Owners of medium-sized lawns want short grass without giving up their weekends. They need a battery mower that works alone, returns to its own charging dock, and stays outdoors from spring to autumn among children, pets and garden furniture. One person must be able to carry it.

We are a components maker that now also builds complete garden machines on its own lines, for retail brands that each want their own colours and trim. A change of brand must not reach the working parts. Our works cast, weld, mould, extrude, thermoform, press, turn, mill, coat and populate circuit boards, and we have a toolroom. Regular suppliers bring motors, gears, bearings, battery packs, rubber, springs, forgings and fasteners.

| Need | Target or limit |
|---|---|
| Volume | 20,000 sets a year |
| Works cost of mower and dock, without charger | 180 euros |
| Lawn | 800 m², one full pass on average in a 14-hour day |
| Slope | 20° |
| Width of cut | at least 160 mm |
| Height of cut | at least 25 to 55 mm, set by hand without tools, in steps of 10 mm or less |
| Supply | 20 V, 30 W mean draw, 2.5 h on a charge |
| Charger (given) | 21 V, 1.5 A, cord 4.5 mm thick |
| Mower | within 600 × 400 × 250 mm and 9 kg |
| Ground taken when parked | 720 × 480 mm |
| Docking | charges when 10 mm off line to either side |
| Safety | EN 50636-2-107; blades still within 2 s of a stop command or a lift |
| Weather | rain, splashing from any side, full sun |

**Design reasoning**

**What the lawn asks of battery and wheels**

A robot doesn't mow in neat strips, so I want spare swept area. A blade circle of 180 mm at 0.3 m/s sweeps 0.18 × 0.3 × 3,600 = 194 m² an hour. A 20 V pack of ten cells of 2.5 Ah, five in series, holds 18 V × 5 Ah = 90 Wh nominal, which at 30 W lasts 3 h. The given charger returns 5 Ah in 5 / 1.5 = 3.3 h. A 14-hour day holds two full runs, two charges and 1.3 h of a third run. Those 7.3 h sweep 1,400 m², or 1.8 passes before turns and overlap. Cells of 2 Ah cost a little less, but their 18 × 4 / 30 = 2.4 h would be six minutes short of the target. Five more of them would cure that, but add half to the pack's cost.

For the slope I take the full 9 kg. With a rolling resistance of a tenth of the weight, the push is 88 × sin 20° + 8 = 38 N, or 1.8 N m at each of two wheels of 95 mm radius. A 42 mm brushless gearmotor with 3.4 N m rated, 8 N m peak and 30 rpm covers that and gives the 0.3 m/s. If one wheel slips, the other needs 3.6 N m, which the peak allows for a short while.

The two rear wheels drive and steer, and two castors carry the nose. A steered front wheel would need a motor of its own. The battery lies between the gearmotors, so about three quarters of the weight should rest on the driven wheels.

Each wheel sits straight on its gearbox shaft. An axle with its own bearings would be stiffer, but the cost aim rules it out, and the shaft doesn't need it. Take a 9 kg mower that hits something at 0.3 m/s, with 0.4 J to lose. If the parts give 4.5 mm between them, the peak is 2 × 0.4 / 0.0045 = 180 N. The worst knock is sideways at the tread. It bends the root of the shaft's hexagon with 180 × 95 = 17,100 N mm, or about 165 MPa, which hardened steel carries, as it yields at 400 MPa or more. The gearbox's bearings are bought for that load.

The cost aim also decides how the mower knows its lawn. Satellite positioning needs a dearer receiver and open sky. A wire round the lawn costs the owner an afternoon, and the mower only two coils and an amplifier. The dock pulses the wire.

**Cutting, and keeping fingers out**

A rigid cutter bar would hit a stone with its whole mass. I use a disc with three swinging blades of 35 × 18 × 0.6 mm. Each weighs 2.5 g and pulls on its pivot with 0.0025 × 293² × 0.072 = 15.5 N at 2,800 rpm. A 60 W motor drives the disc directly with 0.2 N m.

A skirt hangs 8 mm below the blades. It is closed at the sides and is a comb ahead and behind, with slots 5 mm wide, so that grass enters and a finger doesn't. Slots of 10 mm would keep out an adult's but not a small child's: the test finger for that age is 5.6 mm thick. The comb is to be tested in tall grass and with that finger, also from below: at the highest cut the skirt hangs 60 − 8 = 52 mm above the ground. At low cuts the comb meets a stone before the shell does. Its teeth therefore thicken from 2.5 mm at the tip to about 4.5 mm at the root. With 180 N on one tip, the weakest section, 13.2 mm up, is 15.5 mm wide and 4.25 mm thick, and sees 180 × 13.2 × 6 / (15.5 × 4.25²) = 51 MPa. Between slots of 10 mm the teeth would be only 10 mm wide and see about 74 MPa, which is close to the limit for PP-GF30.

**A moving head in a sealed box**

Cutting height could be set by raising the chassis on its wheels, but that lifts 80 N and moves the drives. I move only the cutting unit, about 8 N. Its motor sits in a cup that slides on two 8 mm steel rods. A dial turns a cam with two ramps of 90 mm lead, so 160° gives 40 mm, and a ball detent clicks every 5 mm. The unit rests on the ramps by weight and, except at the highest cut, can ride up over a bump.

The electronics sit in one sealed tub, and the cup passes through its floor. A sliding seal round a 73 mm cup could easily hold up 8 N by friction, so I close the gap with a rubber bellows. Over its stroke the bellows moves 87 cm² × 4 cm = 0.35 litre of air in a room of roughly 6 litres. With no vent, that makes about 59 mbar over 87 cm², or 51 N, and the head would stop some 6 mm down. Hence a large M32 membrane vent rather than a small one.

The lid closes on a silicone seal, 3.8 mm high in a 3 mm groove, under seventeen screws at most 92 mm apart. That is many screws, but a flange that bows between them leaks.

**Touch, lift and stop**

A front bumper would feel only the front. I let the whole shell float on four rubber posts, with 5 mm of give in every level direction. One magnet over three Hall sensors reads a bump from any side, and also a pull upward. When the nose is lifted, each castor drops 7 mm and its magnet leaves a sealed Hall switch. A tail raised alone is left to the tilt sensor. That must stay quiet on a 20° slope, so the tail can rise 440 × sin 20° = 150 mm with the blades running, and twice that when the nose points uphill. The carrying pocket there must get a grip bar on a Hall switch; the bar's travel, its spring and a sealed way for the switch's lead have still to be worked out. Whether the magnet at the nose also reads a tail raised by the shell must be tested. The stop button carries a magnet between two Hall switches, where field means run, so a lost magnet or a broken wire also stops the mower.

**The dock**

The mower drives in nose first until its drive wheels stand on the plate, so both share one piece of ground. Two brass pins, 13 mm wide, enter a port in the nose and meet spring leaves 20 mm wide. At 10 mm off line they still overlap by 6.5 mm. For about 4 N each, the leaves are formed some 3 mm lower than they are drawn here, docked. The castors carry some 20 N, so the nose stays down. The dock's board switches the charger's current but doesn't regulate it.

**Twenty thousand sets**

At this volume nearly everything is injection moulded, with 1.5° of draft on housing walls and 0.6° on ribs and bosses. ASA takes the sun on shell, cover, lid and tower. PP-GF30 makes the tub, wheels, blade shield and dock plate. PA6-GF30 makes the guides, castor forks and motor mounts. The cam is acetal because it slides. The cup's sleeves and the forks' stem seats are cored small and reamed in a jig, since moulding alone won't hold those fits. Blades are stamped, hardened and ground, their screws cold headed, and foam parts die cut. Motors, pack, vent, shaft seals, bushes and standard fasteners are bought.

The top cover, side inserts, badge and wheel inserts are separate pieces, so a brand changes those and leaves the chassis alone.

**Putting it together and opening it again**

The tub comes first, with bushes, switch, contact leaves and vent, then the bellows and guide drum. The blade motor and cup go in from above, the shield and disc from below, then the cam with its bridge. Gearmotors enter through the side walls. Their sockets are sunk in the cans so that they pass the bore, and are plugged in from inside. Boards, seal, lid, dial, battery, posts, shell and wheels follow.

Looms run along both sides. The blade motor's cables stand in a free arch that follows the 40 mm, and the keypad cable is long enough to lift the lid. The owner reaches the blades from below with a hex key. Six screws open the battery hatch. The shell pulls off its posts.

**Against the brief**

- Volume: met for the mouldings, since at a minute a shot one mould makes 20,000 in 333 h. Assembly time is still to be worked out. Cost: not costed. Parts and labour must be added up against the 180 euros before release.
- Lawn: met on paper, with 1.8 passes a day.
- Slope: torque met, 1.8 of 3.4 N m. Grip on wet grass is to be tested.
- Cut: met, 180 mm wide, 20 to 60 mm high in 5 mm steps. I expect up to 0.9 N m at the dial when raising, which is firm for a hand and to be tested. So is the fine comb in tall grass.
- Supply: 20 V met. Run time met on paper, 3 h at 30 W. That mean isn't shown: the blade motor alone is rated at 60 W, so the draw must be measured while mowing.
- Charger: voltage and current met, as five cells fill at 5 × 4.2 = 21 V and the dock passes on the 1.5 A. The cord is open: the tower's slot needs a strain relief moulded on it, and I have yet to ask the buyer whether the given charger can have one.
- Mower: size met, about 542 × 364 × 222 mm over the wheel covers. Mass met by estimate, 8 kg, and 9.7 kg with the dock. One person can lift the mower, but its carrying pocket is 88 mm wide inside and is to be tried with large hands.
- Parked: met, about 637 × 428 mm.
- Docking: overlap met at 10 mm. The contact force is to be tested.
- Safety standard and the 2 s stop: missed at a tail lift, else to be tested.
- Weather: splash-proofing and years of sun are to be tested. So is the pack's heat under the dark shell, as lithium-ion cells shouldn't be charged above about 45 °C.

The weak spots are the single comb tooth against a stone (to be struck at 0.3 m/s, cold and sun-warm, before release), the head's slow descent while the vent breathes (two to three seconds by estimate), and the time that seventeen lid screws take.

Not yet in the model that follows:

- the tail's switch, which holds up its release

design.py (build123d, millimetres) builds the pieces and their assembly, and ends with product, the parts list, where each made piece names the folder of its shop programs. Its other words: bodies: what moves as one, the first standing still; joins: how the copies of a body hold; joints: a tree, each at 0 in the pose drawn; after: joints that move first; holds_by: the pair that keeps a setting, or hand, or load; lifts_off: kept on by its weight, or free to be pulled out; lifted: off the floor for this move; stops: copies that meet at the end of a range; followers: pushed along until they touch; springs: their two ends; cables: drawn only; order: each copy with the way it comes from, and how far; show: about six seconds of the product at work; stands: false if it is held, hung or bolted down; mounted: what a wall, door or bench holds; comes_out: pulls right out; bends: pressed aside as the other moves; yearly: how many are made in a year; spec: the ratings, loads, sizes and flows of such a product; turn: leaves its place by turning; drives: what moves each axis; tools: tool points with their payload. Part 1 of 3:

FILE: design.py
"""Robotic lawn mower on its charging dock. x runs from the dock's outer edge to the mower's tail."""

import math
from functools import cache

from build123d import *


DRAFT = math.tan(math.radians(1.5))  # of housing walls
RIB_DRAFT = math.tan(math.radians(0.6))  # of ribs, bosses and bores
WALL, SHELL_WALL, LID_WALL, TUB_WALL = 2.5, 3, 3, 3.5
PILOT_3, CLEAR_3, BOSS_3 = 2.3, 3.3, 6  # for 2.9 thread-forming screws
PILOT_4, CLEAR_4, BOSS_4 = 3.1, 4.4, 8  # for 3.9 thread-forming screws
LOW = (Align.CENTER, Align.CENTER, Align.MIN)
HIGH = (Align.CENTER, Align.CENTER, Align.MAX)
SIDES = (-1, 1)


def polar(radius, angle, x=0):
    return (x + radius * math.cos(math.radians(angle)), radius * math.sin(math.radians(angle)))


def pairs(*points):
    """Each place on both sides of the centre line."""
    return [(p[0], side * p[1], *p[2:]) for p in points for side in SIDES]


def mirrored(half):
    """A whole outline from its half at +y."""
    return [*half, *((p[0], -p[1], *p[2:]) for p in reversed(half) if p[1])]


def oblong(x0, x1, y0, y1, r=0):
    return [(x0, y0, r), (x1, y0, r), (x1, y1, r), (x0, y1, r)]


# Axes
PLATE_TOP = 7
STUD_TOP = 9.5
WHEEL_R = 95
AXLE_X, AXLE_Z = 472, STUD_TOP + WHEEL_R
WHEEL_FACE = 179  # from the centre line to the green ring
BLADE_X = 321  # the dial's axis; the blade motor hangs under it

# Dark shell: lines round the skirt from the nose to the wheel arch, from its foot up to its flat top
SKIRT_TOP = 166  # under the top cover
SKIRT_LINES = [
    [(94, 0, 25), (100, 46, 25), (121, 97, 25), (158, 141, 25), (210, 167, 25), (265, 173, 25), (322, 172, 25), (350, 183, 25), (384, 183, 25)],
    [(96, 0, 70), (102, 46, 71), (123, 96, 77), (160, 139, 86), (211, 165, 91), (265, 171, 96), (329, 169, 102), (353, 176, 102), (382, 176, 102)],
    [(102.5, 0, 79), (109, 44, 80), (128, 93, 87), (162, 130, 92), (212, 149, 99), (265, 155, 110), (334, 158, 121), (355, 170, 126), (381, 170, 126)],
    [(105, 0, 137), (111.5, 43, 137), (130.5, 92, 138), (163.5, 127.5, 140), (213, 145, 143), (265, 149, 151), (337, 147, 154), (356, 162, 154), (380, 162, 154)],
    [(118, 0, SKIRT_TOP), (125, 40, SKIRT_TOP), (142, 83, SKIRT_TOP), (172, 117, SKIRT_TOP), (217, 132, SKIRT_TOP), (267, 138, SKIRT_TOP), (342, 141, SKIRT_TOP), (358, 152, SKIRT_TOP), (379, 152, SKIRT_TOP)],
]
# Side views of the rear body, from the centre line out to the wheel arch
DECK_Z = 214
REAR_LINES = [
    [(362, 0, 18), (366, 0, 150), (371, 0, 171), (384, 0, 189), (405, 0, 203), (432, 0, 211.5), (468, 0, 214), (515, 0, 214), (576, 0, 213), (612, 0, 170), (634, 0, 120), (641, 0, 18)],
    [(362, 60, 18), (366, 60, 150), (371, 60, 171), (384, 60, 189), (405, 60, 203), (432, 60, 211.5), (468, 60, 214), (515, 60, 214), (575, 60, 213), (606, 60, 170), (626, 60, 120), (633, 60, 18)],
    [(362, 108, 18), (366, 108, 150), (371, 108, 171), (384, 108, 189), (405, 108, 203), (432, 108, 211.5), (468, 108, 214), (515, 108, 214), (569, 108, 213), (594, 108, 170), (611, 108, 120), (617, 108, 18)],
    [(360, 152, 18), (364, 150, 150), (369, 149, 171), (382, 148, 190), (403, 147, 209), (430, 146, 221), (466, 146, 227), (513, 146, 225), (560, 146, 216), (577, 149, 172), (590, 152, 120), (596, 155, 18)],
    [(374, 172, 18), (378, 164, 140), (384, 162, 158), (395, 161, 175), (412, 159, 190), (436, 158, 202), (468, 158, 207), (508, 158, 200), (544, 160, 178), (564, 162, 152), (576, 164, 112), (580, 168, 18)],
    [(400, 200, 18), (404, 200, 125), (408, 200, 138), (416, 200, 151), (428, 200, 162), (446, 200, 170), (470, 200, 174), (498, 200, 170), (524, 200, 155), (538, 200, 136), (546, 200, 106), (550, 200, 18)],
]
BROW_R, BROW_SPAN, BROW_Y = 115.5, (99, 153), 161  # the lip on the front of each wheel arch
SKIRT_RIBS = [(107, 66, 20), (140, 122, 45), (186, 157, 65), (245, 170, 90), (305, 171, 90)]  # x, y and direction
TAIL_RIBS, TAIL_X, TAIL_Z = (25, 75), 608, 143
SHELL_FOOT = [(80, 44), (190, 44), (290, 40), (326, 41), (364, 64), (560, 78), (660, 78)]  # its lower edge in side view
ARCH_R, ARCH_Y = 110, 126

# Grey top cover: lines from the nose to beyond the rails' ends, from its rim to its middle
COVER_LINES = [
    [(100, 0, 100), (106.5, 46, 100), (125.5, 97, 100), (159.5, 134, 100), (210, 153, 100), (265, 160, 100), (320, 163, 100), (380, 146, 100), (450, 122, 100), (520, 109, 100), (580, 104, 100)],
    [(101, 0, 138), (107.5, 45, 138), (126.5, 95, 139), (160.5, 132, 141), (211, 150, 144), (265, 154, 153), (320, 154, 160), (380, 139, 180), (450, 117, 203), (520, 105, 206), (578, 100, 206)],
    [(104.5, 0, 153), (111, 43, 154), (130, 91, 157), (164, 127, 160), (213, 143, 164), (266, 145, 171), (320, 144, 177), (380, 128, 196), (450, 110, 213), (520, 101, 215), (574, 97, 214)],
    [(112, 0, 168), (119, 41, 170), (139, 85, 175), (172, 115, 181), (218, 124, 186), (268, 125, 192), (320, 123, 197), (380, 113, 208), (450, 102, 218), (520, 97, 220), (570, 94, 218)],
    [(125, 0, 177), (133, 37, 179), (153, 75, 185), (184, 96, 193), (224, 100, 199), (270, 100, 205), (321, 99, 210), (381, 97, 216), (450, 95, 221), (520, 92, 223), (566, 90, 221)],
    [(136, 0, 181), (144, 32, 183), (163, 65, 190), (191, 82, 200), (229, 87, 208), (272, 87, 215), (322, 86, 222), (382, 86, 227), (450, 85, 229), (520, 83, 228), (562, 82, 226)],
    [(147, 0, 184), (154, 26, 186), (173, 51, 192), (199, 65, 200), (232, 70, 209), (273, 70, 216), (323, 70, 222), (382, 70, 227), (450, 70, 229), (520, 69, 227), (558, 68, 225)],
    [(157, 0, 187), (163, 19, 188), (180, 38, 194), (204, 50, 201), (235, 55, 207), (274, 55, 210), (324, 55, 214), (382, 55, 219), (450, 55, 221), (520, 55, 207), (552, 55, 200)],
    [(171, 0, 191), (175, 7, 192), (188, 11, 196), (209, 12, 202), (238, 12, 207), (275, 12, 206), (324, 12, 206), (382, 12, 206), (450, 12, 206), (520, 12, 200), (546, 12, 196)],
    [(172, 0, 250), (176, 6.5, 250), (188, 10, 250), (209, 11, 250), (238, 11, 250), (275, 11, 250), (324, 11, 250), (382, 11, 250), (450, 11, 250), (520, 11, 250), (544, 11, 250)],
]
COVER_FOOT = [(80, 134), (209, 134, 14), (229, 119, 8), (316, 131, 10), (336, 158), (352, 173), (600, 173)]  # its lower edge in side view
RAIL_END = [(60, 190), (440, 190), (500, 118), (531, 92, 6), (531, 40)]
SEAM = 0.4
WELL_Y, WELL_END = 59, 511
WELL = [(156, 19, 17), (234, 22, 9), (252, WELL_Y, 22), (WELL_END - 14, WELL_Y, 14), (WELL_END, 42, 14)]
FRAME_TOP = [(140, 181), (166, 190.5, 40), (238, 206.5, 30), (270, 210, 200), (385, 220, 500), (455, 221, 250), (505, 215), (520, 214)]
FRAME_FOOT = [(520, 197), (232, 192.5), (166, 182), (140, 174)]
WELL_ROOM = [(239.5, 22, 30), (254.5, 55.6, 19), (495.6, 55.6, 12), (507.6, 40.6, 12)]
TONGUE = Plane(origin=(202, 0, 198.5), x_dir=(72, 0, 16), z_dir=(-16, 0, 72))
BADGE = oblong(-30, 31, -10, 10, 2)
SCOOP = Plane(origin=(273, -127, 185), x_dir=(1, 0, 0.1), z_dir=(-0.085, -0.53, 0.85))  # the floor of the near side's scoop
INSERT = [(-56, 8, 3.5), (-53, -1, 3.5), (12, -17, 30), (32, -10, 20), (52, 17, 2.5)]
SCOOP_FLOOR = [(-84, 8, 1), (-54, -2, 20), (12, -18, 30), (33, -11, 20), (54, 19, 3)]
INSERT_PEGS = [(-30, 3), (25, 0)]
# What joins shell, cover and chassis
COVER_SEATS = pairs((172, 48, 179), (292, 100, 196))
TONGUE_SEAT = (205, 0, 187)
RAIL_SEATS, RAIL_PAD = pairs((452, 80)), (210, 214.6)
TAB_T = 2
CONSOLE_HOLE = [(230, 33, 10), (259, 78, 14), (412, 78, 10), (424, WELL_Y, 4), *WELL[3:]]
PORT = oblong(-46, 46, 81, 103, 6)  # takes the dock's pins from 15 to either side
BUMP_MAGNET, BUMP_Z = (166, 0), SKIRT_TOP - 2.5
BUMP_SENSORS = [polar(8, angle, BUMP_MAGNET[0]) for angle in (-60, 60, 180)]  # a bump moves their readings apart; a pull on the shell moves all three alike
POST_L, POST_NECK, POST_BARB, POST_FLOOR = 25, 13, 1.5, 3
POST_SPIGOT = (5.6, 2.5)  # the washer seats on it, and squeezes the floor by a sixth
POSTS = pairs((212, 92, SKIRT_TOP - SHELL_WALL - POST_L), (498, 83, DECK_Z - SHELL_WALL - POST_L))

# Tub and lid
RIM_Z, FLOOR_Z, SUMP_Z, SUMP_X = 138, 100, 52, 420
TUB_PLAN = mirrored([(146, 36, 14), (222, 40, 26), (262, 90, 30), (380, 104, 60), (566, 104, 16), (584, 84, 16)])
FLANGE_W, GROOVE_W, GROOVE_D = 17, 5, 3
LEDGE_Z = RIM_Z - GROOVE_D
LID_HOLDS = [(133.5, 0, 180), (158, 49, 93), (232, 73, 141), (300, 107, 97), (364, 114.7, 97), (428, 116.5, 90), (516, 116.5, 90), (584.3, 102.4, 42), (596.5, 46, 0)]  # x, y and the way outward
LID_SCREWS = [LID_HOLDS[0][:2], *pairs(*(hold[:2] for hold in LID_HOLDS[1:]))]
GRIP, GRIP_Z = oblong(560, 612, -47.5, 47.5, 10), 95  # the pocket under the tail, by which the mower is carried
WING = [(150, 45), (160, 84, 16), (212, 110, 14), (275, 100), (225, 48)]
LID_Z, CONSOLE_Z, KEYPAD_Z = 159, 189, 193
CONSOLE = mirrored([(236, 30, 8), (262, 72, 12), (562, 72, 16)])
BAY = oblong(434, 558, -23, 23, 4)
BAY_TOP = 124.8
BATTERY = (94, 38, 68)
BATTERY_X, PAD_T, PAD_GAP = 484, 5, 3.4
PLUG_AT, PLUG_PITCH, PLUG_ROOF, PLUG_Z = (545, 0), 4.2, 92, (67, 103)  # 19 to either side of it is free for finger and thumb
PLUG_HOLE = oblong(PLUG_AT[0] - 7.1, PLUG_AT[0] + 7.1, PLUG_AT[1] - 2.9, PLUG_AT[1] + 2.9)
PAD_PLAN = oblong(-44, 44, -17, 17, 3)
HATCH = oblong(426, 568, -42, 42, 10)
HATCH_SCREWS, HATCH_RIBS = pairs((440, 36), (497, 36), (554, 36)), (433, 459, 478, 516, 535, 561)
GASKET_T, GASKET_GAP = 3, 2
SWITCH_AT, VENT_AT = (560, -62), (480, 68)
VENT_D, VENT_PITCH, VENT_THREAD_L, VENT_NUT = 32, 1.5, 12, (41, 7)  # M32 x 1.5, as a cable gland; its locknut across flats, and thick
VENT_WELL_D, VENT_SEAT = 53, SUMP_Z + 6  # sunk, so that the vent's head stays above the hatch's ribs
GROMMETS, GROMMET_D = [(162, 0), (230, 0)], 10  # for the charge wires and the lift sensors' leads; their plugs pass the holes
GROMMET_WAYS = pairs((0, 1.6))
BOARD_T = 1.6
MAIN_BOARD, MAIN_HOLES = (480, 0, 134), pairs((-45, 62), (46, 62))
MAIN_SIZE = (110, 140)
FRONT_BOARD, FRONT_HOLES = (185, 0, 143), [(-5, 0), (23, 0)]
FRONT_SIZE = (62, 56)
KEY_BOARD, KEY_HOLES = (426, 0, 181.5), pairs((-51, 33), (-7, 38), (50, 28))
KEY_SIZE = (116, 86)
DOCK_BOARD, DOCK_HOLES = (48, 98, 48), pairs((-22, 26), (22, 26))
DOCK_SIZE = (56, 64)

# Wheel drive
MOTOR_D, MOTOR_L, MOTOR_PCD = 42, 82, 35
MOTOR_PLUG_Y, MOTOR_PLUG_R = 38, (13, 27)  # its socket is sunk in the can, so that the motor passes the tub's bore
PAD_Y = 114
MOUNT_T = 3
MOUNT_SCREWS = pairs((-30, 17), (30, 17))
SHAFT_D, HEX_AF, HEX_L = 12, 10, 24
# Drive wheel; z runs outward from the green ring
WHEEL_W, TYRE_R, RIM_R = 44, 85, 81
RIM_FACE, WEB_Z, WEB_T = -1.5, -22.5, 3.5
LUGS, SPOKES = 24, 5
POCKET = [(22, -6.5, 2), (57.5, -36.5, 2), (74, 0, 62), (57.5, 36.5, 2), (22, 6.5, 2)]
WINDOW = [(27.5, -5.6, 1.5), (55.5, -27.4, 1.5), (58.7, -17.9, 1.5), (36, 8.5, 1.5), (27.5, 4.6, 1.5)]
WINDOW_Z = 0.5  # each has a raised frame
POCKET_ANGLES = [126 + 360 / SPOKES * k for k in range(SPOKES)]
SNAP_U, SNAP_V, SNAP_W, SNAP_T, BARB = 28, -0.5, 6, 1.8, 0.7  # at each window's inner edge

# Castors
CASTORS = pairs((178, 68))
CASTOR_R, CASTOR_W, TRAIL = 35, 26, 22
CASTOR_Z = PLATE_TOP + CASTOR_R
FORK = [(-12, 93, 2), (13, 93, 6), (35, 35, 8), (17, 29, 8), (-12.5, 78, 4)]
FORK_GAP, FORK_T = 14, 3.5
CROWN_Z = (83, 96)
STEM_D, STEM_SEAT, PIN_D = 8, 7.9, 6  # the seat is reamed H7, for a press fit
STEM_CLIP, PIN_CLIP = (7, 0.9), (5, 0.7)  # groove and thickness, DIN 6799
CASTOR_DROP, STEM_CUP = 7, (6.1, 1)  # a lifted castor drops onto its clip; the cup in the stem's tip takes a magnet
STEM_GRIP, PIN_GRIP = LEDGE_Z + 1 + CASTOR_DROP - CROWN_Z[0], 2 * (FORK_GAP + FORK_T) + 0.4
SENSOR, SENSOR_Z, SENSOR_HOLES = (31, 10, 3), 151.5, [(-12, 0), (12, 0)]  # a Hall switch over each stem: 50 mT or more on the ground, 10 at most when lifted
SENSOR_SCREWS = [(x + u, y) for x, y in CASTORS for u, _ in SENSOR_HOLES]
SENSOR_LEADS = pairs((206, 80))  # where they pass the wings

# Cutting unit at a cut of 40
BLADE_Z, LIFT = 48, 20
PIVOT_R, DISC_R = 66, 74  # the blades' corners cut a circle of 180
BLADE_L, BLADE_W, BLADE_T, BEVEL = 35, 18, 0.6, 20
BLADE_TIP, BLADE_HOLE = 23.5, 6.3
BLADE_RELIEF = (3.1, 1.1)  # diameter and width of the groove under the shoulder of each blade's screw
BLADE_ANGLES = (0, 120, 240)
DISC_Z = BLADE_Z + 1.2
HUB_Z, HUB_D, HUB_L, HUB_PCD, SET_SCREW_Z = DISC_Z + WALL, 27, 10.3, 19, 57
SPIGOT_D, HUB_SPIGOT, BOSS_TOP = 11, 2.2, 7
SHIELD_Z, SHIELD_R, SHIELD_FOOT, SHIELD_TAPER = 58, 97, BLADE_Z - 8, 0.7
SHIELD_INSIDE = (94.5, 91.5)  # the skirt's inner radius at its foot and at its top: the comb's teeth thicken toward their roots
COMB_SLOTS, COMB_PITCH, COMB_W, COMB_TOP, COMB_R = 10, 12, 5, 55, 1.8  # ahead and behind: grass passes, and a finger doesn't
BELLOWS_R, BELLOWS_T, FOLDS = (46.5, 58.5), 0.9, 4  # in 45 Shore A, about 2 N at either end of the stroke; the unit weighs 8 N
BEAD_R = (32, 63)
CUP_Z, CUP_TOP, CUP_R = 62, 155, 36.3
SPINDLE_Z, SPINDLE_D, SPINDLE_L, SPINDLE_PCD = CUP_Z + 3, 57, 42, 42
RING_SCREW_R = 40.2
GUIDE_Z, GUIDE_TOP, GUIDE_R = FLOOR_Z + TUB_WALL + 2, 122, 38
GUIDE_FLANGE, GUIDE_SCREWS = 76, [polar(70, 30 + 60 * k) for k in range(6)]
RODS, ROD_D, ROD_L, ROD_Z = [(-34, 34), (34, -34)], 8, 75, 107  # the unit slides on them, and tilts 0.6 degrees at most
SLEEVE_D, SLEEVE_BORE, SLEEVE_Z = 13, 8.2, (131.5, 158.5)
PILLARS, BRIDGE_Z, BRIDGE_FLOOR = [(37, 37), (-37, -37)], 181.5, (173.5, 176.5)
BRIDGE = [(19, 13, 0), (43.5, 33, 6), (43.5, 43.5, 6), (30, 43.5, 6), (10, 30, 8), (-10, 30, 8), (-27, 40.5, 6), (-40.5, 40.5, 6), (-40.5, 29, 6), (-19, 13, 0)]  # one half
FINGER_R = 2.5
LEAD, RAMP_R, RAMP_T, LIFTER_R, LIFTER_Z = 90, 26.5, 2.2, 12, 128
DIAL_TURN = 360 * LIFT / LEAD  # to each side
RAMP_Z = CUP_TOP - FINGER_R * math.hypot(1, LEAD / (2 * math.pi * (RAMP_R - RAMP_T)))
RAMP_SPAN = (-84, 88)
NECK_Z, NECK_D, NECK_TOP = (179, 192), 10, 198
NECK_CLIP, NECK_CLIP_Z = (8, 1), 177.7  # DIN 6799; while the dial is off, the lifter hangs by it in the bridge

# Controls
KNOB_R, KNOB_TOP, SCALE_R, FLUTES = 32, 204, 44, 12
SCALE_Z, DIAL_CAP_D = CONSOLE_Z + 0.6, 51.6
CLICKS, CLICK_R = 9, 38
LUG_R, LUG_ANGLE = (17.5, 26.5), 30  # the end stops under the knob
KEYPAD = mirrored([(370, 28, 3), (380, 41, 3), (423, 41, 5)])
DISPLAY = oblong(379, 398, -26, 26, 1.5)
KEYS, KEY_D, OVERLAY_T = [(411, y) for y in (-27, -9, 9, 27)], 15, 0.15
RAIN_SCREWS = [(388, -51), (404, -51)]
BUTTON_X = 461
BUTTON = mirrored([(-29, 31, 4), (-23, 38, 4), (23, 38, 4), (29, 31, 4)])
BUTTON_CROWN = mirrored([(-21, 24, 4), (-15, 31, 4), (15, 31, 4), (21, 24, 4)])
BUTTON_FOOT, BUTTON_TOP, BUTTON_TRAVEL = 194, 221.5, 5
BEZEL, BEZEL_TOP, BEZEL_SCREWS = mirrored([(-34.5, 49, 8), (28, 49, 8), (37, 38, 6)]), 200, pairs((0, 57))
BUTTON_SPRINGS = pairs((0, 18))
MAGNET_Z, BUTTON_STEM_R = 178, 6.6  # the tip of the button's stem
SHAFTWAY_D, SHAFTWAY_Z = 17.6, (170.5, 213.8)  # the lid's blind, greased tube that guides the stem
STOP_SENSORS = [(-11.7, 0), (11.7, 0)]  # 18 mT at rest means run; from 4 of the 5 of travel, or with no magnet, they see 1 mT and stop

# Dock
PLATE_L, PLATE_Y, PLATE_T = 596, 214, 3
PLATE_RAMP = (545, 3.6)
PEG_HOLES = pairs((24, 191), (275, 191), (527, 191))
WIRE_CLIPS = pairs((237, 149), (237, 124), (368, 149))
CENTRE_CLIPS, WIRE_WAY, WIRE_EXIT = [(x, 0) for x in range(112, 560, 104)], (3.6, 3.8), 565  # hold the boundary wire that leads the mower in
TONGUE_T, COVE_R = 1.3, 4
STUD_PITCH = (12.7, 13)
PLINTH_Z = 40
PLINTH = mirrored([(0, 170, 42), (155, 170, 27), (153, 128, 10), (96, 70, 50)])
NOTCH = oblong(-20, 22, -17, 17, 12)
TOWER_X, TOWER_Y, TOWER_R, TOWER_LEAN = (9, 85), (160, 150), 32, 0.12
TOWER_FOOT = mirrored([(TOWER_X[0], TOWER_Y[0], TOWER_R), (TOWER_X[1], TOWER_Y[0])])
TOWER_FRONT = Plane(origin=(TOWER_X[0], 0, PLINTH_Z), x_dir=(0, -1, 0), z_dir=(-1, 0, TOWER_LEAN))
SHOULDER_Z, SHOULDER_R, BLEND_R = 141, 7, 11
HEAD_SIDE = [(TOWER_X[0] + TOWER_LEAN * (176 - PLINTH_Z), 176, 36), (112, 197, 10), (113, 182)]
HEAD_CHIN = [(113, 182), (83, 158), (TOWER_X[1], PLINTH_Z)]
HEAD_Y = (68, 61)
WARNING_LABEL = oblong(-30, 30, 60, 92, 1)
HEAD_TOP = Plane(origin=(73, 0, 187.5), x_dir=(102.7, 0, 25), z_dir=(-25, 0, 102.7))
DOCK_LABEL, LAMP_STRIP = oblong(-17, 18, -39, 39, 2), oblong(22, 28, -44, 44, 1.5)
LAMPS, LAMP_Z = pairs((97, 20)), 187.2
CAPS, CAP_R, CAP_Z = pairs((52, 118)), 25, (142, 161.5)
CAP_NECK, CAP_SEAT, STUD_Z = 44, 150, 142.5  # each cap is screwed down on a stud in its neck
TOWER_SCREWS = pairs((91, 150), (90, 76))
TOWER_POSTS, TOWER_POST_Z = pairs((45, 141)), 122  # hold the front of the tower down
NICHE_Y, NICHE_X, NICHE_TOP = 37, 28, 96
TERMINAL_Z = 69
CORD_Y, CORD_UP = 53, 10.5
FRAME_SCREWS = pairs((50, 44))
LEAF_X, LEAF_T, LEAF_W = 163, 0.3, 20
LEAF_TAIL, LEAF_FLATS, LEAF_ANGLES, LEAF_R = 5, (5, 28, 16, 4), (20, 40, 35), 1.5
LEAF_Z, LEAF_STOP = FLOOR_Z - LEAF_T, (131, 95)
KNEE_Z = LEAF_Z - LEAF_FLATS[1] * math.sin(math.radians(LEAF_ANGLES[0])) - (2 * LEAF_R + LEAF_T) * (1 - math.cos(math.radians(LEAF_ANGLES[0])))
CHARGE_Y, CHARGE_T, CHARGE_W, CHARGE_X = 22, 3, 13, (68, 140)
CHARGE_Z = KNEE_Z - CHARGE_T

# Crimped ring terminals: hole, width of the eye, and from the hole to the barrel
EYE_3, EYE_4, EYE_T, BARREL_D, BARREL_L = (3.2, 5.7, 5), (4.3, 8, 7), 0.75, 3.3, 4.8

# Sockets on the boards, from each board's middle
MAIN_SOCKETS = {"battery": (44, 0), "switch": (44, -36), "keypad": (44, 34), "near wheel": (20, -52), "far wheel": (20, 52), "blade": (-48, -10), "blade Hall": (-48, 10), "front": (-48, 36), "charge": (-48, -36)}
KEY_SOCKETS = {"main": (24, 26), "rain": (-30, -28)}
FRONT_SOCKET, LIFT_SOCKETS = (25, 16), [(25, -21), (25, -10.5)]
DOCK_SOCKETS = {"supply": (6, -24), "loop": (-20, -8), "charge": (20, -8), "lamps": (0, 26)}


# ---------------------------------------------------------------- shapes that many pieces use


def outline(corners, inset=0, z=0):
    """The closed wire through corners (x, y, radius), moved inward by inset."""
    points = [Vector(c[0], c[1], z) for c in corners]
    hand = math.copysign(1, sum(a.cross(b).Z for a, b in zip(points, points[1:] + points[:1])))
    bends = []
    for k, (point, corner) in enumerate(zip(points, corners)):
        a, b = (point - points[k - 1]).normalized(), (points[(k + 1) % len(points)] - point).normalized()
        point += Vector(-a.Y - b.Y, a.X + b.X) * (hand * inset / (1 + a.dot(b)))
        if len(corner) < 3 or not corner[2]:
            bends.append([point])
            continue
        radius = max(corner[2] - inset * math.copysign(1, a.cross(b).Z * hand), 0.3)
        half = math.acos(a.dot(b)) / 2
        bends.append([point - a * (radius * math.tan(half)), point + (b - a).normalized() * (radius / math.cos(half) - radius), point + b * (radius * math.tan(half))])
    edges = []
    for bend, after in zip(bends, bends[1:] + bends[:1]):
        if len(bend) > 1:
            edges.append(Edge.make_three_point_arc(*bend))
        edges.append(Edge.make_line(bend[-1], after[0]))
    return Wire(edges)


def lofted(wires):
    """The solid with ruled faces from each outline to the next."""
    faces = [Face(wires[0]), Face(wires[-1])]
    for low, high in zip(wires, wires[1:]):
        for a, b in zip(low.edges(), high.edges()):
            if a.geom_type == b.geom_type == GeomType.LINE and abs((a % 0).cross(b % 0).length) < 1e-7:
                faces.append(Face(Wire.make_polygon([a @ 0, a @ 1, b @ 1, b @ 0])))
            elif a.geom_type == GeomType.CIRCLE and (a.arc_center - b.arc_center).cross(a.normal()).length < 1e-7:
                axis = Axis(a.arc_center, (a @ 0 - a.arc_center).cross(a % 0))
                faces.append(Face.revolve(Edge.make_line(a @ 0, b @ 0), math.degrees(a.length / a.radius), axis))
            else:
                faces.append(Face.make_surface_from_curves(a, b))
    return Solid(Shell(faces)).fix()


def prism(corners, *levels, plane=Plane.XY):
    """An outline carried through levels (height, inset): walls with their draft, steps and chamfers."""
    return lofted([outline(corners, inset, z) for z, inset in levels]).moved(plane.location)


def tapered(corners, z0, z1, draft=DRAFT, inset=0, plane=Plane.XY):
    """An outline at z0 that narrows toward z1."""
    return prism(corners, (z0, inset), (z1, inset + draft * abs(z1 - z0)), plane=plane)


def across(corners, y0, y1, inset=0):
    """A side view (x, z, radius), carried from y0 to y1."""
    return prism(corners, (-y1, inset), (-y0, inset), plane=Plane.XZ)


def block(x0, x1, y0, y1, z0, z1):
    return Solid.make_box(abs(x1 - x0), abs(y1 - y0), abs(z1 - z0), Plane((min(x0, x1), min(y0, y1), min(z0, z1))))


def turned(profile, at=(0, 0), plane=Plane.XY):
    """A section (radius, height, corner radius), revolved about the upright through at."""
    section = Face(outline(profile)).moved(Plane.XZ.location)
    return Solid.revolve(section, 360, Axis.Z).moved(plane.location * Pos(*at[:2]))


def peg(at, d, z0, z1, draft=RIB_DRAFT, plane=Plane.XY):
    """A boss, pin or hole of diameter d at z0 that narrows toward z1; a negative draft widens it."""
    return turned([(0, z0), (d / 2, z0), (d / 2 - draft * abs(z1 - z0), z1), (0, z1)], at, plane)


def pilot(at, d, mouth, floor, plane=Plane.XY):
    """The hole for a thread-forming screw, with its lead-in."""
    way = math.copysign(1, floor - mouth)
    return turned([(0, mouth - way), (d / 2 + 0.4, mouth - way), (d / 2 + 0.4, mouth), (d / 2, mouth + 0.6 * way), (d / 2 - 0.1, floor), (0, floor)], at, plane)


def rib(a, b, root, tip, thick=1.4):
    """An upright rib from a to b, of that thickness at its tip."""
    side = Vector(a[1] - b[1], b[0] - a[0]).normalized() * (thick / 2)
    corners = [(p[0] + s * side.X, p[1] + s * side.Y) for p, s in ((a, 1), (b, 1), (b, -1), (a, -1))]
    return tapered(corners, tip, root, -RIB_DRAFT)


def pedestal(at, d, foot, top, wall=WALL):
    """A hollow cone of diameter d at its top, and the room in it, which is open at the foot."""
    return peg(at, d, top, foot + wall / 2, -DRAFT), peg(at, d - 2 * wall, top - wall, foot - 1, -DRAFT)


def ring_of(shape, angles):
    return [shape.rotate(Axis.Z, angle) for angle in angles]


def shifted(places, origin):
    return [(x + origin[0], y + origin[1]) for x, y in places]


def skin(rings, breaks, bands, wall=0):
    """A sculpted body through closed rings of points. breaks: the points at which a ring has a corner;
    bands: the rings at which the surface has a crease; wall: how far inside the outer face it lies."""
    grid = [[Vector(p) for p in ring] for ring in rings]
    count, last = len(grid[0]), len(grid) - 1
    ends = [(grid[i][1] - grid[i][0]).cross(grid[i][count // 2] - grid[i][0]).normalized() for i in (0, last)]
    chords = [sum((ring[(j + 1) % count] - ring[j]).length for ring in grid) / len(grid) for j in range(count)]
    rise = grid[last][0] - grid[0][0]
    hand = math.copysign(1, sum((grid[0][j] - grid[0][0]).cross(grid[0][j + 1] - grid[0][0]).dot(rise) for j in range(count - 1)))

    def inside(i, j):
        here = grid[i][j]
        along = [(here - grid[i][j - 1]).normalized(), (grid[i][(j + 1) % count] - here).normalized()]
        upward = [(grid[k + 1][j] - grid[k][j]).normalized() for k in (i - 1, i) if 0 <= k < last]
        along = along if j in breaks else [along[0] * chords[j] + along[1] * chords[j - 1]]
        upward = upward if i in bands else [upward[0] + upward[1]]
        normals = [u.cross(a).normalized() * hand for a in along for u in upward]
        shift = Vector()
        for _ in range(20):
            shift += sum((n * (wall - n.dot(shift)) for n in normals), Vector()) / len(normals)
            shift -= ends[i > 0] * shift.dot(ends[i > 0]) if i in (0, last) else Vector()
        if i in (0, last):
            cap = ends[i > 0] * math.copysign(1, ends[i > 0].dot(rise)) * (-1 if i else 1)
            slide = upward[0] * (wall / upward[0].dot(cap))
            shift += slide if slide.length < 4 * abs(wall) else cap * wall
        return here + shift

    wires = []
    for i in range(last + 1):
        points, edges = [inside(i, j) if wall else grid[i][j] for j in range(count)], []
        for a, b in zip(breaks, [*breaks[1:], breaks[0] + count]):
            run = [points[j % count] for j in range(a, b + 1)]
            steps = [sum(chords[j % count] for j in range(a, k)) for k in range(a, b + 1)]
            edges.append(Edge.make_spline(run, parameters=[s / steps[-1] for s in steps]) if b - a > 1 else Edge.make_line(*run))
        wires.append(Wire(edges))
    faces = [face for a, b in zip(bands, bands[1:]) for face in Shell.make_loft(wires[a : b + 1], b - a == 1).faces()]
    return Solid(Shell([Face(wires[0]), Face(wires[-1]), *faces])).fix()


def round_the_nose(half):
    """A ring from its half at +y, starting at the far rear corner."""
    return [*reversed(half), *((x, -y, z) for x, y, z in half[1:])]


# ---------------------------------------------------------------- shell, cover and trim


def below(foot, half=260):
    """All that lies under a lower edge given in side view."""
    return across([*foot, (foot[-1][0], 0), (foot[0][0], 0)], -half, half)


@cache
def skirt_body(wall=0):
    return skin([round_the_nose(line) for line in SKIRT_LINES], [0, 1, 2, 14, 15, 16], range(5), wall)


@cache
def rear_body(wall=0):
    rings = [[(x, -y, z) for x, y, z in line] for line in REAR_LINES[:0:-1]] + REAR_LINES
    return skin(rings, [0, 1, 8, 11], [0, 1, 2, 3, 7, 8, 9, 10], wall)


def brows(wall=0):
    """The lip on the front of each wheel arch."""
    arc = [(x + AXLE_X, z + AXLE_Z) for x, z in (polar(BROW_R - wall, BROW_SPAN[0] + (BROW_SPAN[1] - BROW_SPAN[0]) * k / 2) for k in range(3))]
    side = Face(Wire([Edge.make_three_point_arc(*arc), *Wire.make_polygon([arc[2], (arc[2][0] - 1, 100), (AXLE_X + 5, 100), (AXLE_X + 5, AXLE_Z + BROW_R - wall - 14), arc[0]], False).edges()]))
    return both_sides(Solid.extrude(side.moved(Plane.XZ.offset(143).location), (0, -27, 0)) & tapered(oblong(300, 600, wall - BROW_Y, 0), 226, 90, -DRAFT))


@cache
def shell_outside():
    seats = [pedestal(at, 14, SKIRT_TOP - SHELL_WALL, at[2], SHELL_WALL)[0] for at in [*COVER_SEATS, TONGUE_SEAT]]
    pads = [peg(at, 10, RAIL_PAD[1], DECK_Z - 1.5, -DRAFT) for at in RAIL_SEATS]
    return skirt_body().fuse(rear_body(), *brows(), *seats, *pads, peg(BUMP_MAGNET, 16.5, BUMP_Z + 7, SKIRT_TOP - 1, -DRAFT))


@cache
def shell_room():
    seats = [pedestal(at, 14, SKIRT_TOP - SHELL_WALL, at[2], SHELL_WALL)[1] for at in [*COVER_SEATS, TONGUE_SEAT]]
    room = skirt_body(SHELL_WALL).fuse(rear_body(SHELL_WALL), *brows(SHELL_WALL), *seats, peg(BUMP_MAGNET, 12.1, BUMP_Z + 5, SKIRT_TOP - 4, -RIB_DRAFT))
    ribs = [rib(*shifted([polar(reach, -way) for reach in (-4, 34)], at), SKIRT_TOP, 92, 1.2) for *at, way in SKIRT_RIBS]
    ribs += [rib((TAIL_X, y), (645, y), 200, TAIL_Z, 1.1) for y in TAIL_RIBS]
    cross = rib((TAIL_X, -TAIL_RIBS[1]), (TAIL_X, TAIL_RIBS[1]), 200, TAIL_Z, 1.5)
    return room.cut(*(peg(at, 8, RAIL_PAD[0], DECK_Z - 1.2, -DRAFT) for at in RAIL_SEATS), *both_sides(*ribs), cross)


def shell_openings():
    arch = [(AXLE_X - ARCH_R - 2, 10), (AXLE_X - ARCH_R, AXLE_Z + ARCH_R, ARCH_R - 1), (AXLE_X + ARCH_R, AXLE_Z + ARCH_R, ARCH_R - 1), (AXLE_X + ARCH_R + 2, 10)]
    arches = [across(arch, side * ARCH_Y, side * 220) for side in SIDES]
    console = tapered(mirrored(CONSOLE_HOLE), 225, 150, -RIB_DRAFT)
    screws = [peg(at, CLEAR_3, at[2] - 4, at[2] + 1, 0) for at in [*COVER_SEATS, TONGUE_SEAT]] + [peg(at, CLEAR_3, RAIL_PAD[0] - 1, RAIL_PAD[1] + 1, 0) for at in RAIL_SEATS]
    sockets = [peg(at, POST_NECK, at[2] + POST_L - 2, at[2] + POST_L + 5, 0) for at in POSTS]
    return [*arches, console, *screws, *sockets]


def charge_port(reach=80):
    return tapered(PORT, 118, reach, -DRAFT, plane=Plane.YZ)


@cache
def make_shell():
    with BuildPart() as shell:
        add(shell_outside())
        add([below(SHELL_FOOT), charge_port(), *shell_openings()], mode=Mode.SUBTRACT)
        add(shell_room(), mode=Mode.SUBTRACT)
    return shell.part


def both_sides(*near):
    return [shape for one in near for shape in (one, one.mirror(Plane.XZ))]


def insert_pegs(d, top, foot):
    places = [SCOOP.from_local_coords(at) for at in INSERT_PEGS]
    return [peg((p.X, p.Y), d, p.Z + top, p.Z + foot) for p in places]


@cache
def cover_body(wall=0):
    body = skin([round_the_nose(line) for line in COVER_LINES], [0, 20], [0, 1, 4, 5, 6, 7, 8, 9], wall)
    scoop = prism(SCOOP_FLOOR, (-wall, -wall / 2), (22, -wall / 2 - 19), plane=SCOOP)
    return (body & prism(mirrored(RAIL_END), (90, wall), (216, wall + 2), (233, wall + 15))).cut(*both_sides(scoop))


@cache
def cover_room():
    seats = [*COVER_SEATS, *((*at, RAIL_PAD[1] + TAB_T) for at in RAIL_SEATS)]
    bosses = [peg(at, BOSS_3, at[2], at[2] + 18, -RIB_DRAFT).cut(pilot(at, PILOT_3, at[2], at[2] + 8)) for at in seats]
    return cover_body(SHELL_WALL).cut(*bosses)


def cover_openings():
    return [tapered(mirrored([*WELL[:3], (600, WELL_Y)]), 260, 150, 0), *both_sides(*insert_pegs(3.3, 4, -7))]


@cache
def make_top_cover():
    with BuildPart() as cover:
        add(cover_body())
        add([below(COVER_FOOT), rear_body(-SEAM), *cover_openings()], mode=Mode.SUBTRACT)
        add(cover_room(), mode=Mode.SUBTRACT)
    return cover.part


def frame_room():
    under_top = across([(x, z - WALL, *r) for x, z, *r in FRAME_TOP] + [(520, 160), (140, 160)], -30, 30)
    return tapered(mirrored([(158.5, 16.5, 14), (237, 19.5, 2)]), 170, 210, RIB_DRAFT) & under_top


def make_console_frame():
    with BuildPart() as frame:
        add(tapered(mirrored(WELL), 175, 225, RIB_DRAFT, SEAM / 2))
        add(across(FRAME_TOP + FRAME_FOOT, -70, 70), mode=Mode.INTERSECT)
        add(prism(oblong(-38, 35, -16, 16, 9), (-1, -0.5), (1.5, 3), plane=TONGUE))
        add(frame_room(), mode=Mode.SUBTRACT)
        add(peg(TONGUE_SEAT, BOSS_3, TONGUE_SEAT[2], 198, -RIB_DRAFT))
        add([tapered(oblong(x - 6, x + 6, *sorted((math.copysign(57, y), y + math.copysign(6, y)))), RAIL_PAD[1], RAIL_PAD[1] + TAB_T) for x, y in RAIL_SEATS])
        add(tapered(mirrored(WELL_ROOM), 225, 180, RIB_DRAFT), mode=Mode.SUBTRACT)
        add([pilot(TONGUE_SEAT, PILOT_3, TONGUE_SEAT[2], 197), *(peg(at, CLEAR_3, 210, 220, 0) for at in RAIL_SEATS)], mode=Mode.SUBTRACT)
    return frame.part


def make_near_insert():
    with BuildPart() as insert:
        add(prism(INSERT, (0, 0), (1.6, 1.3), plane=SCOOP))
        add(insert_pegs(3.1, 0.95, -6.5))
    return insert.part


def make_far_insert():
    with BuildPart() as insert:
        add(mirror(make_near_insert(), Plane.XZ, mode=Mode.PRIVATE))
    return insert.part


def film(corners, thick, *holes):
    with BuildPart() as sheet:
        extrude(Face(outline(corners), [outline(hole) for hole in holes]), thick, dir=(0, 0, 1))
    return sheet.part


def make_badge_plate():
    return film(BADGE, 0.5)


def make_shell_post():
    """A rubber sleeve, screwed down through its floor."""
    neck, head, hole = POST_NECK / 2, POST_L + SHELL_WALL + 0.1, POST_SPIGOT[0] / 2
    with BuildPart() as post:
        add(turned([(hole, 0), (8.5, 0), (7, 6), (7, POST_L - 5), (9, POST_L - 2), (9, POST_L), (neck, POST_L), (neck, head), (neck + POST_BARB, head), (neck + POST_BARB, head + 1), (neck - 0.7, head + 4.5), (5, head + 4.5), (4.7, POST_FLOOR), (hole, POST_FLOOR)]))
    return post.part


def post_seat(at, root):
    """Crossed ribs on which a shell post stands, and the spigot in its floor."""
    x, y, z = at
    return [rib((x - 8, y), (x + 8, y), root, z), rib((x, y - 8), (x, y + 8), root, z), peg(at, POST_SPIGOT[0], z - 0.5, z + POST_SPIGOT[1])]


def post_pilot(at):
    return pilot(at, PILOT_3, at[2] + POST_SPIGOT[1], at[2] - 9)


# ---------------------------------------------------------------- chassis but for the console


def side_plane(side):
    """Looks outward along the axle, from the centre line."""
    return Plane(origin=(AXLE_X, 0, AXLE_Z), x_dir=(-side, 0, 0), z_dir=(0, side, 0))


def tub_body(wall=0):
    top = RIM_Z + (1 if wall else -GROOVE_D)
    body = prism(TUB_PLAN, (top, wall + DRAFT * (RIM_Z - top)), (SUMP_Z + 3 + wall, wall + DRAFT * (RIM_Z - SUMP_Z - 3 - wall)), (SUMP_Z + wall, wall + 5))
    return body.cut(across([(100, 20), (SUMP_X + 2, 20), (SUMP_X, FLOOR_Z, 5), (100, FLOOR_Z)], -130, 130, -wall))


def board_posts():
    main = [pedestal(at, 13, SUMP_Z, MAIN_BOARD[2] - 7) for at in shifted(MAIN_HOLES, MAIN_BOARD)]
    return main + [pedestal(at, 12, FLOOR_Z, FRONT_BOARD[2] - 7) for at in shifted(FRONT_HOLES, FRONT_BOARD)]


def vent_well():
    return pedestal(VENT_AT, VENT_WELL_D, SUMP_Z, VENT_SEAT + TUB_WALL, TUB_WALL)


def battery_bay(wall=0):
    """Its roof steps down behind the battery: the step stops the pack, and brings the plug near the hatch."""
    back = BATTERY_X + BATTERY[0] / 2
    step = across([(back + 1.6, PLUG_ROOF), (600, PLUG_ROOF), (600, 150), (back, 150)], -40, 40, wall)
    return tapered(BAY, SUMP_Z - 1, BAY_TOP + wall, inset=-DRAFT - wall).cut(step)


@cache
def tub_room():
    """The sealed room, round the battery bay, the vent's well and the posts that stand in it."""
    return tub_body(TUB_WALL).cut(battery_bay(TUB_WALL), *(post for post, _ in [*board_posts(), vent_well()]))


def battery_ribs():
    """They hold the battery clear of the bay's walls."""
    front, side, top, tip = BATTERY_X - BATTERY[0] / 2 - 0.8, BATTERY[1] / 2 + 0.8, BAY_TOP + 1, SUMP_Z + 10
    return both_sides(rib((BAY[0][0] - 1, 8), (front, 8), top, tip), *(rib((x, side), (x, 24), top, tip) for x in (455, 510)))


def gussets(side_view, root, tip, thick, *offsets):
    """Ribs from the wall out to each of the lid's screws, so that the flanges don't bend away from the seal."""
    ribs = [rib((-16, v), (5, v), root, tip, thick) & across(side_view, -10, 10) for v in offsets]
    return [Pos(x, side * y) * Rot(0, 0, side * way) * one for x, y, way in LID_HOLDS for side in (SIDES if y else (1,)) for one in ribs]


def leaf_seats():
    """A rib on each side of a charge leaf keeps it from turning, and a third over its knee from being bent too far."""
    guides = [rib((LEAF_X - 4, y), (LEAF_X + 4, y), FLOOR_Z + 1, FLOOR_Z - 2) for y in (CHARGE_Y + side * (LEAF_W / 2 + 0.85) for side in SIDES)]
    stop = rib((LEAF_STOP[0], CHARGE_Y), (149, CHARGE_Y), LEDGE_Z - 1, 90, 1.8) & across([(120, LEAF_STOP[1]), LEAF_STOP, (150, FLOOR_Z + 1), (150, RIM_Z), (120, RIM_Z)], 0, 40)
    return both_sides(*guides, stop)


@cache
def make_tub():
    seats = [(*at, MAIN_BOARD[2]) for at in shifted(MAIN_HOLES, MAIN_BOARD)] + [(*at, FRONT_BOARD[2]) for at in shifted(FRONT_HOLES, FRONT_BOARD)]
    floor, ledge_foot, guide = FLOOR_Z + TUB_WALL, LEDGE_Z - TUB_WALL, shifted(GUIDE_SCREWS, (BLADE_X, 0))
    leaves, front_posts = pairs((LEAF_X, CHARGE_Y)), POSTS[:2]
    with BuildPart() as tub:
        add(tub_body())
        # ledge with the seal's groove, the carrying grip, and the wings that hold the castors outside the seal
        add([tapered(TUB_PLAN, LEDGE_Z, ledge_foot, inset=-FLANGE_W), *both_sides(tapered(WING, LEDGE_Z, ledge_foot))])
        add(tapered(GRIP, LEDGE_Z, GRIP_Z, RIB_DRAFT).cut(tapered(GRIP, ledge_foot, GRIP_Z - 1, -RIB_DRAFT, TUB_WALL)))
        add(tapered(TUB_PLAN, LEDGE_Z, RIM_Z, inset=-GROOVE_W - 2))
        add(tapered(TUB_PLAN, RIM_Z + 1, LEDGE_Z, inset=-GROOVE_W), mode=Mode.SUBTRACT)
        add(tapered(TUB_PLAN, LEDGE_Z, RIM_Z, inset=0.1))
        add([peg(at, BOSS_4 - 0.6, LEDGE_Z - 1, top) for at in [*LID_SCREWS, *front_posts] for top in (RIM_Z, 124)])
        add(gussets([(-15, ledge_foot + 1), (-2, ledge_foot + 1), (-2, 125), (-15, 113)], ledge_foot + 1, 112, 1.8, 0))
        add([one for at in front_posts for one in post_seat(at, LEDGE_Z - 1)])
        add([peg(at, 15.5, LEDGE_Z - 1, CROWN_Z[1] + 1) for at in CASTORS] + [peg(at, BOSS_3, SENSOR_Z, LEDGE_Z - 1, -RIB_DRAFT) for at in SENSOR_SCREWS])
        add(both_sides(rib((178, 37), (178, 63), ledge_foot + 1, FLOOR_Z + 2, 1.8), rib((183, 70), LID_HOLDS[2][:2], ledge_foot + 1, 124.5, 1.8), rib((180, 73), (210, 91), ledge_foot + 1, 125, 1.8)))
        add(leaf_seats())
        add([peg(at, BOSS_4, FLOOR_Z + 1, FLOOR_Z - 9) for at in guide])
        for side in SIDES:
            add([peg((0, 0), 51.6, PAD_Y, 101, -RIB_DRAFT, side_plane(side)), *(peg(at, BOSS_4, PAD_Y, 101, -RIB_DRAFT, side_plane(side)) for at in MOUNT_SCREWS)])
        add(tub_room(), mode=Mode.SUBTRACT)
        add([peg(at, BOSS_3 + 0.6, at[2] - 8, at[2]) for at in seats])
        add([peg(at, 7, floor - 1, GUIDE_Z) for at in guide] + [peg(at, BOSS_3 + 0.6, z + 2, z + 12) for places, z in ((HATCH_SCREWS, SUMP_Z), (leaves, FLOOR_Z)) for at in places])
        add([rib((x, -20), (x, 20), BAY_TOP + 2, MAIN_BOARD[2]) for x in (MAIN_BOARD[0] - 45, MAIN_BOARD[0] + 46)])
        add([rib((BLADE_X + GUIDE_FLANGE + 3, y), (SUMP_X - 6, y), floor - 1, floor + 8) for y in (-40, 40)])
        add([battery_bay(), *(room for _, room in [*board_posts(), vent_well()])], mode=Mode.SUBTRACT)
        add(battery_ribs())
        # openings: cutting unit, battery plug, switch, vent, leads
        add([peg((BLADE_X, 0), 2 * BELLOWS_R[1] + 2, floor + 1, FLOOR_Z - 1), tapered(PLUG_HOLE, PLUG_ROOF - 1, PLUG_ROOF + 4, -RIB_DRAFT)], mode=Mode.SUBTRACT)
        add([peg(SWITCH_AT, 20, SUMP_Z - 1, SUMP_Z + 5, 0), peg(SWITCH_AT, 26, SUMP_Z + 5, SUMP_Z + 2.4), peg(VENT_AT, VENT_D + 0.2, VENT_SEAT - 1, VENT_SEAT + 5, -RIB_DRAFT)], mode=Mode.SUBTRACT)
        add([one for at in GROMMETS for one in (peg(at, GROMMET_D, FLOOR_Z - 1, floor + 1, 0), peg(at, GROMMET_D + 7, FLOOR_Z + 1.5, floor + 0.5, -DRAFT))], mode=Mode.SUBTRACT)
        add([peg(at, 9.5, ledge_foot - 0.5, LEDGE_Z + 1, DRAFT) for at in SENSOR_LEADS] + [one for at in SENSOR_SCREWS for one in (pilot(at, PILOT_3, SENSOR_Z, SENSOR_Z - 9), peg(at, 2.7, ledge_foot - 0.5, SENSOR_Z - 10.5))], mode=Mode.SUBTRACT)
        add([pilot(at, PILOT_4, RIM_Z, 126) for at in LID_SCREWS] + [post_pilot(at) for at in front_posts] + [pilot(at, PILOT_4, GUIDE_Z, FLOOR_Z - 7) for at in guide], mode=Mode.SUBTRACT)
        add([pilot(at, PILOT_3, at[2], at[2] - 8.5) for at in seats] + [pilot(at, PILOT_3, SUMP_Z, SUMP_Z + 10) for at in HATCH_SCREWS] + [pilot(at, PILOT_3, FLOOR_Z, FLOOR_Z + 10) for at in leaves], mode=Mode.SUBTRACT)
        low, high = CROWN_Z[1] + 1, LEDGE_Z  # seats for the castors' bushes, 10 H9
        add([turned([(0, low - 1), (5.4, low - 1), (5.4, low), (5, low + 0.5), (5, low + 9.5), (4.8, (low + high) / 2), (5, high - 9.5), (5, high - 0.5), (5.4, high), (5.4, high + 1), (0, high + 1)], at) for at in CASTORS], mode=Mode.SUBTRACT)
        for side in SIDES:  # the gearbox's bore, with a step in which its O-ring is squeezed by a fifth against the gearbox
            add(turned([(0, 96), (21.1, 96), (21.3, PAD_Y - 2.7), (22.58, PAD_Y - 2.7), (22.62, PAD_Y - 0.4), (23, PAD_Y), (23, PAD_Y + 1), (0, PAD_Y + 1)], plane=side_plane(side)), mode=Mode.SUBTRACT)
            add([pilot(at, PILOT_4, PAD_Y, PAD_Y - 11, side_plane(side)) for at in MOUNT_SCREWS], mode=Mode.SUBTRACT)
    return tub.part

def make_lid_seal():
    """Of 30 Shore A. Stands 0.8 above its groove, until the lid is screwed down."""
    middle, high = -GROOVE_W / 2, GROOVE_D + 0.8
    with BuildPart() as seal:
        add(prism(TUB_PLAN, (0, middle - 1), (0.8, middle - 1.6), (high - 0.8, middle - 1.55), (high, middle - 0.8)))
        add(prism(TUB_PLAN, (0, middle + 1), (0.8, middle + 1.6), (high - 0.8, middle + 1.55), (high, middle + 0.8)), mode=Mode.SUBTRACT)
    return seal.part


def lid_body(wall=0):
    foot = RIM_Z - 1 if wall else RIM_Z + 1
    base = prism(TUB_PLAN, (foot, wall), (LID_Z - 3 - wall / 2, wall + 0.5), (LID_Z - wall, wall + 3.5 - wall / 2))
    console = prism(CONSOLE, (LID_Z - 5, wall), (CONSOLE_Z - 2 - wall / 2, wall + 0.9), (CONSOLE_Z - wall, wall + 2.9 - wall / 2))
    return base.fuse(console, prism(oblong(367, 426, -45.5, 45.5, 6), (CONSOLE_Z - 3, wall), (KEYPAD_Z - wall, wall + 1.2)))


def neck_r(z):
    """The lifter's neck, which is of full size at its O-ring."""
    return NECK_D / 2 - RIB_DRAFT * (z - NECK_Z[1] + 1.5)


def button_stem_r(z):
    return BUTTON_STEM_R + RIB_DRAFT * (z - MAGNET_Z)


def shaftway():
    """The bore for the stop button's stem, which has 0.1 of play in it when pressed."""
    floor, top = SHAFTWAY_Z[0] + 2, SHAFTWAY_Z[1]
    low, high = (button_stem_r(z + BUTTON_TRAVEL) + 0.1 for z in (floor, top - 0.5))
    return turned([(0, floor), (low, floor), (high, top - 0.5), (high + 0.4, top), (high + 0.4, top + 1), (0, top + 1)], (BUTTON_X, 0))


def stop_lug(start, root, tip):
    """A hollow box that spans LUG_ANGLE from start, about the dial's axis."""
    box = [(*polar(r, angle), 0.8) for r, angle in zip((*LUG_R, *LUG_R[::-1]), (start, start, start + LUG_ANGLE, start + LUG_ANGLE))]
    return tapered(box, tip, root, -RIB_DRAFT).cut(tapered(box, tip + math.copysign(1, tip - root), root, RIB_DRAFT, 1.6))


@cache
def make_lid():
    dial, roof, keys = (BLADE_X, 0), CONSOLE_Z - LID_WALL, shifted(KEY_HOLES, KEY_BOARD)
    bezel, springs, click = shifted(BEZEL_SCREWS, (BUTTON_X, 0)), shifted(BUTTON_SPRINGS, (BUTTON_X, 0)), (BLADE_X - CLICK_R, 0)
    with BuildPart() as lid:
        add([tapered(TUB_PLAN, RIM_Z, RIM_Z + 3, inset=-FLANGE_W), lid_body()])
        add(gussets([(-15, RIM_Z + 2), (3.5, RIM_Z + 2), (3.5, RIM_Z + 4), (-11, LID_Z - 4.5), (-15, LID_Z - 4.5)], RIM_Z + 2, LID_Z, 1.4, -5.8, 5.8))
        for at in POSTS[2:]:
            add([peg(at, BOSS_3, at[2], LID_Z - 1, -RIB_DRAFT), *post_seat(at, LID_Z - 1)])
        add(lid_body(LID_WALL), mode=Mode.SUBTRACT)
        add([rib((x, side * 70), (x, side * 99), LID_Z - 1, LID_Z - 8) for x in (440, 555) for side in SIDES])
        add([peg(dial, 17, roof + 1, z) for z in NECK_Z] + [Pos(*dial) * stop_lug(side * (DIAL_TURN + LUG_ANGLE) - LUG_ANGLE / 2, roof + 1, CONSOLE_Z + 4) for side in SIDES])
        add([peg(click, 10, roof + 1, CONSOLE_Z - 8.5), rib((BLADE_X - SCALE_R - 7, 0), (BLADE_X - SCALE_R - 2, 0), roof + 1, CONSOLE_Z + 1)])
        add([peg(at, BOSS_3, KEY_BOARD[2] + BOARD_T, KEYPAD_Z - 1, -RIB_DRAFT) for at in keys[:4]])
        add([peg(at, BOSS_3, roof + 1, z) for at in keys[4:] for z in (KEY_BOARD[2] + BOARD_T, KEYPAD_Z)])
        add([peg(at, BOSS_3, roof + 1, CONSOLE_Z - 9.5) for at in bezel] + [peg(at, 12.2, roof + 1, CONSOLE_Z + 3) for at in springs])
        add([peg((BUTTON_X, 0), SHAFTWAY_D, roof + 1, z) for z in SHAFTWAY_Z])
        add(shaftway(), mode=Mode.SUBTRACT)
        # the lifter's neck, with a step for its O-ring
        add(turned([(0, 178), (5.6, 178), (5.6, NECK_Z[0]), (neck_r(179.5) + 0.1, 179.5), (neck_r(189.3) + 0.1, 189.3), (6.6, 189.3), (6.6, 191.6), (7, NECK_Z[1]), (7, 193), (0, 193)], dial), mode=Mode.SUBTRACT)
        add([peg(click, 5.92, CONSOLE_Z, CONSOLE_Z - 6.8, 0), peg(click, 6.8, CONSOLE_Z + 1, CONSOLE_Z - 0.6), *(peg(at, 9.6, CONSOLE_Z + 4, CONSOLE_Z) for at in springs)], mode=Mode.SUBTRACT)
        add([peg(at, 6.6, CONSOLE_Z + 1, CONSOLE_Z - 0.75) for at in RAIN_SCREWS], mode=Mode.SUBTRACT)  # for their O-rings
        add([tapered(DISPLAY, KEYPAD_Z + 1, KEYPAD_Z - 4), tapered(DISPLAY, KEYPAD_Z - 1, KEYPAD_Z + 1, -DRAFT, -2.2), *(peg(at, KEY_D, KEYPAD_Z + 1, KEYPAD_Z - 4) for at in KEYS)], mode=Mode.SUBTRACT)
        add([peg(at, CLEAR_4, RIM_Z - 1, RIM_Z + 4, 0) for at in LID_SCREWS] + [peg(at, 4.1, roof - 1, CONSOLE_Z + 1, 0) for at in RAIN_SCREWS], mode=Mode.SUBTRACT)
        add([pilot(at, PILOT_3, KEY_BOARD[2] + BOARD_T, KEYPAD_Z - 1.1) for at in keys] + [pilot(at, PILOT_3, CONSOLE_Z, CONSOLE_Z - 8) for at in bezel], mode=Mode.SUBTRACT)
        add([post_pilot(at) for at in POSTS[2:]], mode=Mode.SUBTRACT)
    return lid.part


def make_battery_hatch():
    """Its top face is z = 0; the rim and bosses stop on the tub, so that the foam gasket is squeezed by a third."""
    with BuildPart() as hatch:
        add([prism(HATCH, (0, 0), (-2, 0.1), (-3, 1.1)), tapered(BAY, 0, GASKET_GAP, inset=-7.8), *(peg(at, 7.5, 0, GASKET_GAP) for at in HATCH_SCREWS)])
        add([rib((x, -38), (x, 38), -2, -5.4, 1.8) for x in HATCH_RIBS])
        add(tapered(BAY, 0, GASKET_GAP + 1, -DRAFT, -6.3), mode=Mode.SUBTRACT)
        add([peg(at, CLEAR_3, 3, -4, -RIB_DRAFT) for at in HATCH_SCREWS], mode=Mode.SUBTRACT)
    return hatch.part


def make_hatch_gasket():
    with BuildPart() as gasket:
        extrude(Face(outline(BAY, -5.8), [outline(BAY, -0.8)]), GASKET_T, dir=(0, 0, 1))
    return gasket.part


def make_battery_pad():
    return film(PAD_PLAN, PAD_T)


def board(size, holes):
    with BuildPart() as blank:
        with BuildSketch():
            RectangleRounded(*size, 2)
            with Locations(*holes):
                Circle(1.6, mode=Mode.SUBTRACT)
        extrude(amount=BOARD_T)
    return blank.part


def make_main_board():
    return board(MAIN_SIZE, MAIN_HOLES)


def make_front_board():
    return board(FRONT_SIZE, FRONT_HOLES)


def make_keypad_board():
    with BuildPart() as blank:
        add(board(KEY_SIZE, KEY_HOLES))
        with Locations((BUTTON_X - KEY_BOARD[0], 0)):
            Hole(SHAFTWAY_D / 2 + 0.3)
    return blank.part


def make_dock_board():
    return board(DOCK_SIZE, DOCK_HOLES)


def make_charge_leaf():
    """Screwed up against the tub's floor, 14 behind the nose. Drawn docked; formed with its knee 3 lower."""
    root, slope, tip, lip = LEAF_FLATS
    with BuildPart() as leaf:
        with BuildSketch(Plane.XZ):
            with BuildLine():
                Line((LEAF_TAIL, 0), (-root, 0))
                first = JernArc((-root, 0), (-1, 0), LEAF_R, LEAF_ANGLES[0])
                ramp = PolarLine(first @ 1, slope, direction=first % 1)
                knee = JernArc(ramp @ 1, ramp % 1, LEAF_R + LEAF_T, -LEAF_ANGLES[1])
                lead_in = PolarLine(knee @ 1, tip, direction=knee % 1)
                last = JernArc(lead_in @ 1, lead_in % 1, LEAF_R + LEAF_T, -LEAF_ANGLES[2])
                PolarLine(last @ 1, lip, direction=last % 1)
                offset(amount=LEAF_T, side=Side.RIGHT)
            make_face()
        extrude(amount=LEAF_W / 2, both=True)
        Cylinder(CLEAR_3 / 2, 2, mode=Mode.SUBTRACT)
    return leaf.part


# ---------------------------------------------------------------- drive wheels and castors


def make_motor_mount():
    """Lies on the tub's pad at z = 0 and carries the gearmotor and its shaft seal.."""
    plate = oblong(-36, 36, -26, 26, 8)
    with BuildPart() as mount:
        add(tapered(plate, 0, 7))
        add(tapered(plate, 8, MOUNT_T, inset=1.9), mode=Mode.SUBTRACT)
        add([peg((0, 0), 26.6, 1, 11), rib((-35, 0), (35, 0), 1, 6.5, 1.6), rib((0, -25), (0, 25), 1, 6.5, 1.6)])
        # seats for the O-ring that parts the screws from the shaft, for the gearbox's pilot, and for the seal, 22 H8
        add(turned([(0, -1), (13.2, -1), (13.15, 1.15), (11.12, 1.15), (11.1, 2.2), (8, 2.2), (8, 3.5), (11, 3.5), (11, 10.5), (11.4, 11), (11.4, 12), (0, 12)]), mode=Mode.SUBTRACT)
        with Locations(*MOUNT_SCREWS, *(polar(MOTOR_PCD / 2, 45 + 90 * k) for k in range(4))):
            Cylinder(CLEAR_4 / 2, 2 * MOUNT_T + 1, mode=Mode.SUBTRACT)
    return mount.part


def hexagon(across_flats):
    return [polar(across_flats / math.sqrt(3), 60 * k) for k in range(6)]
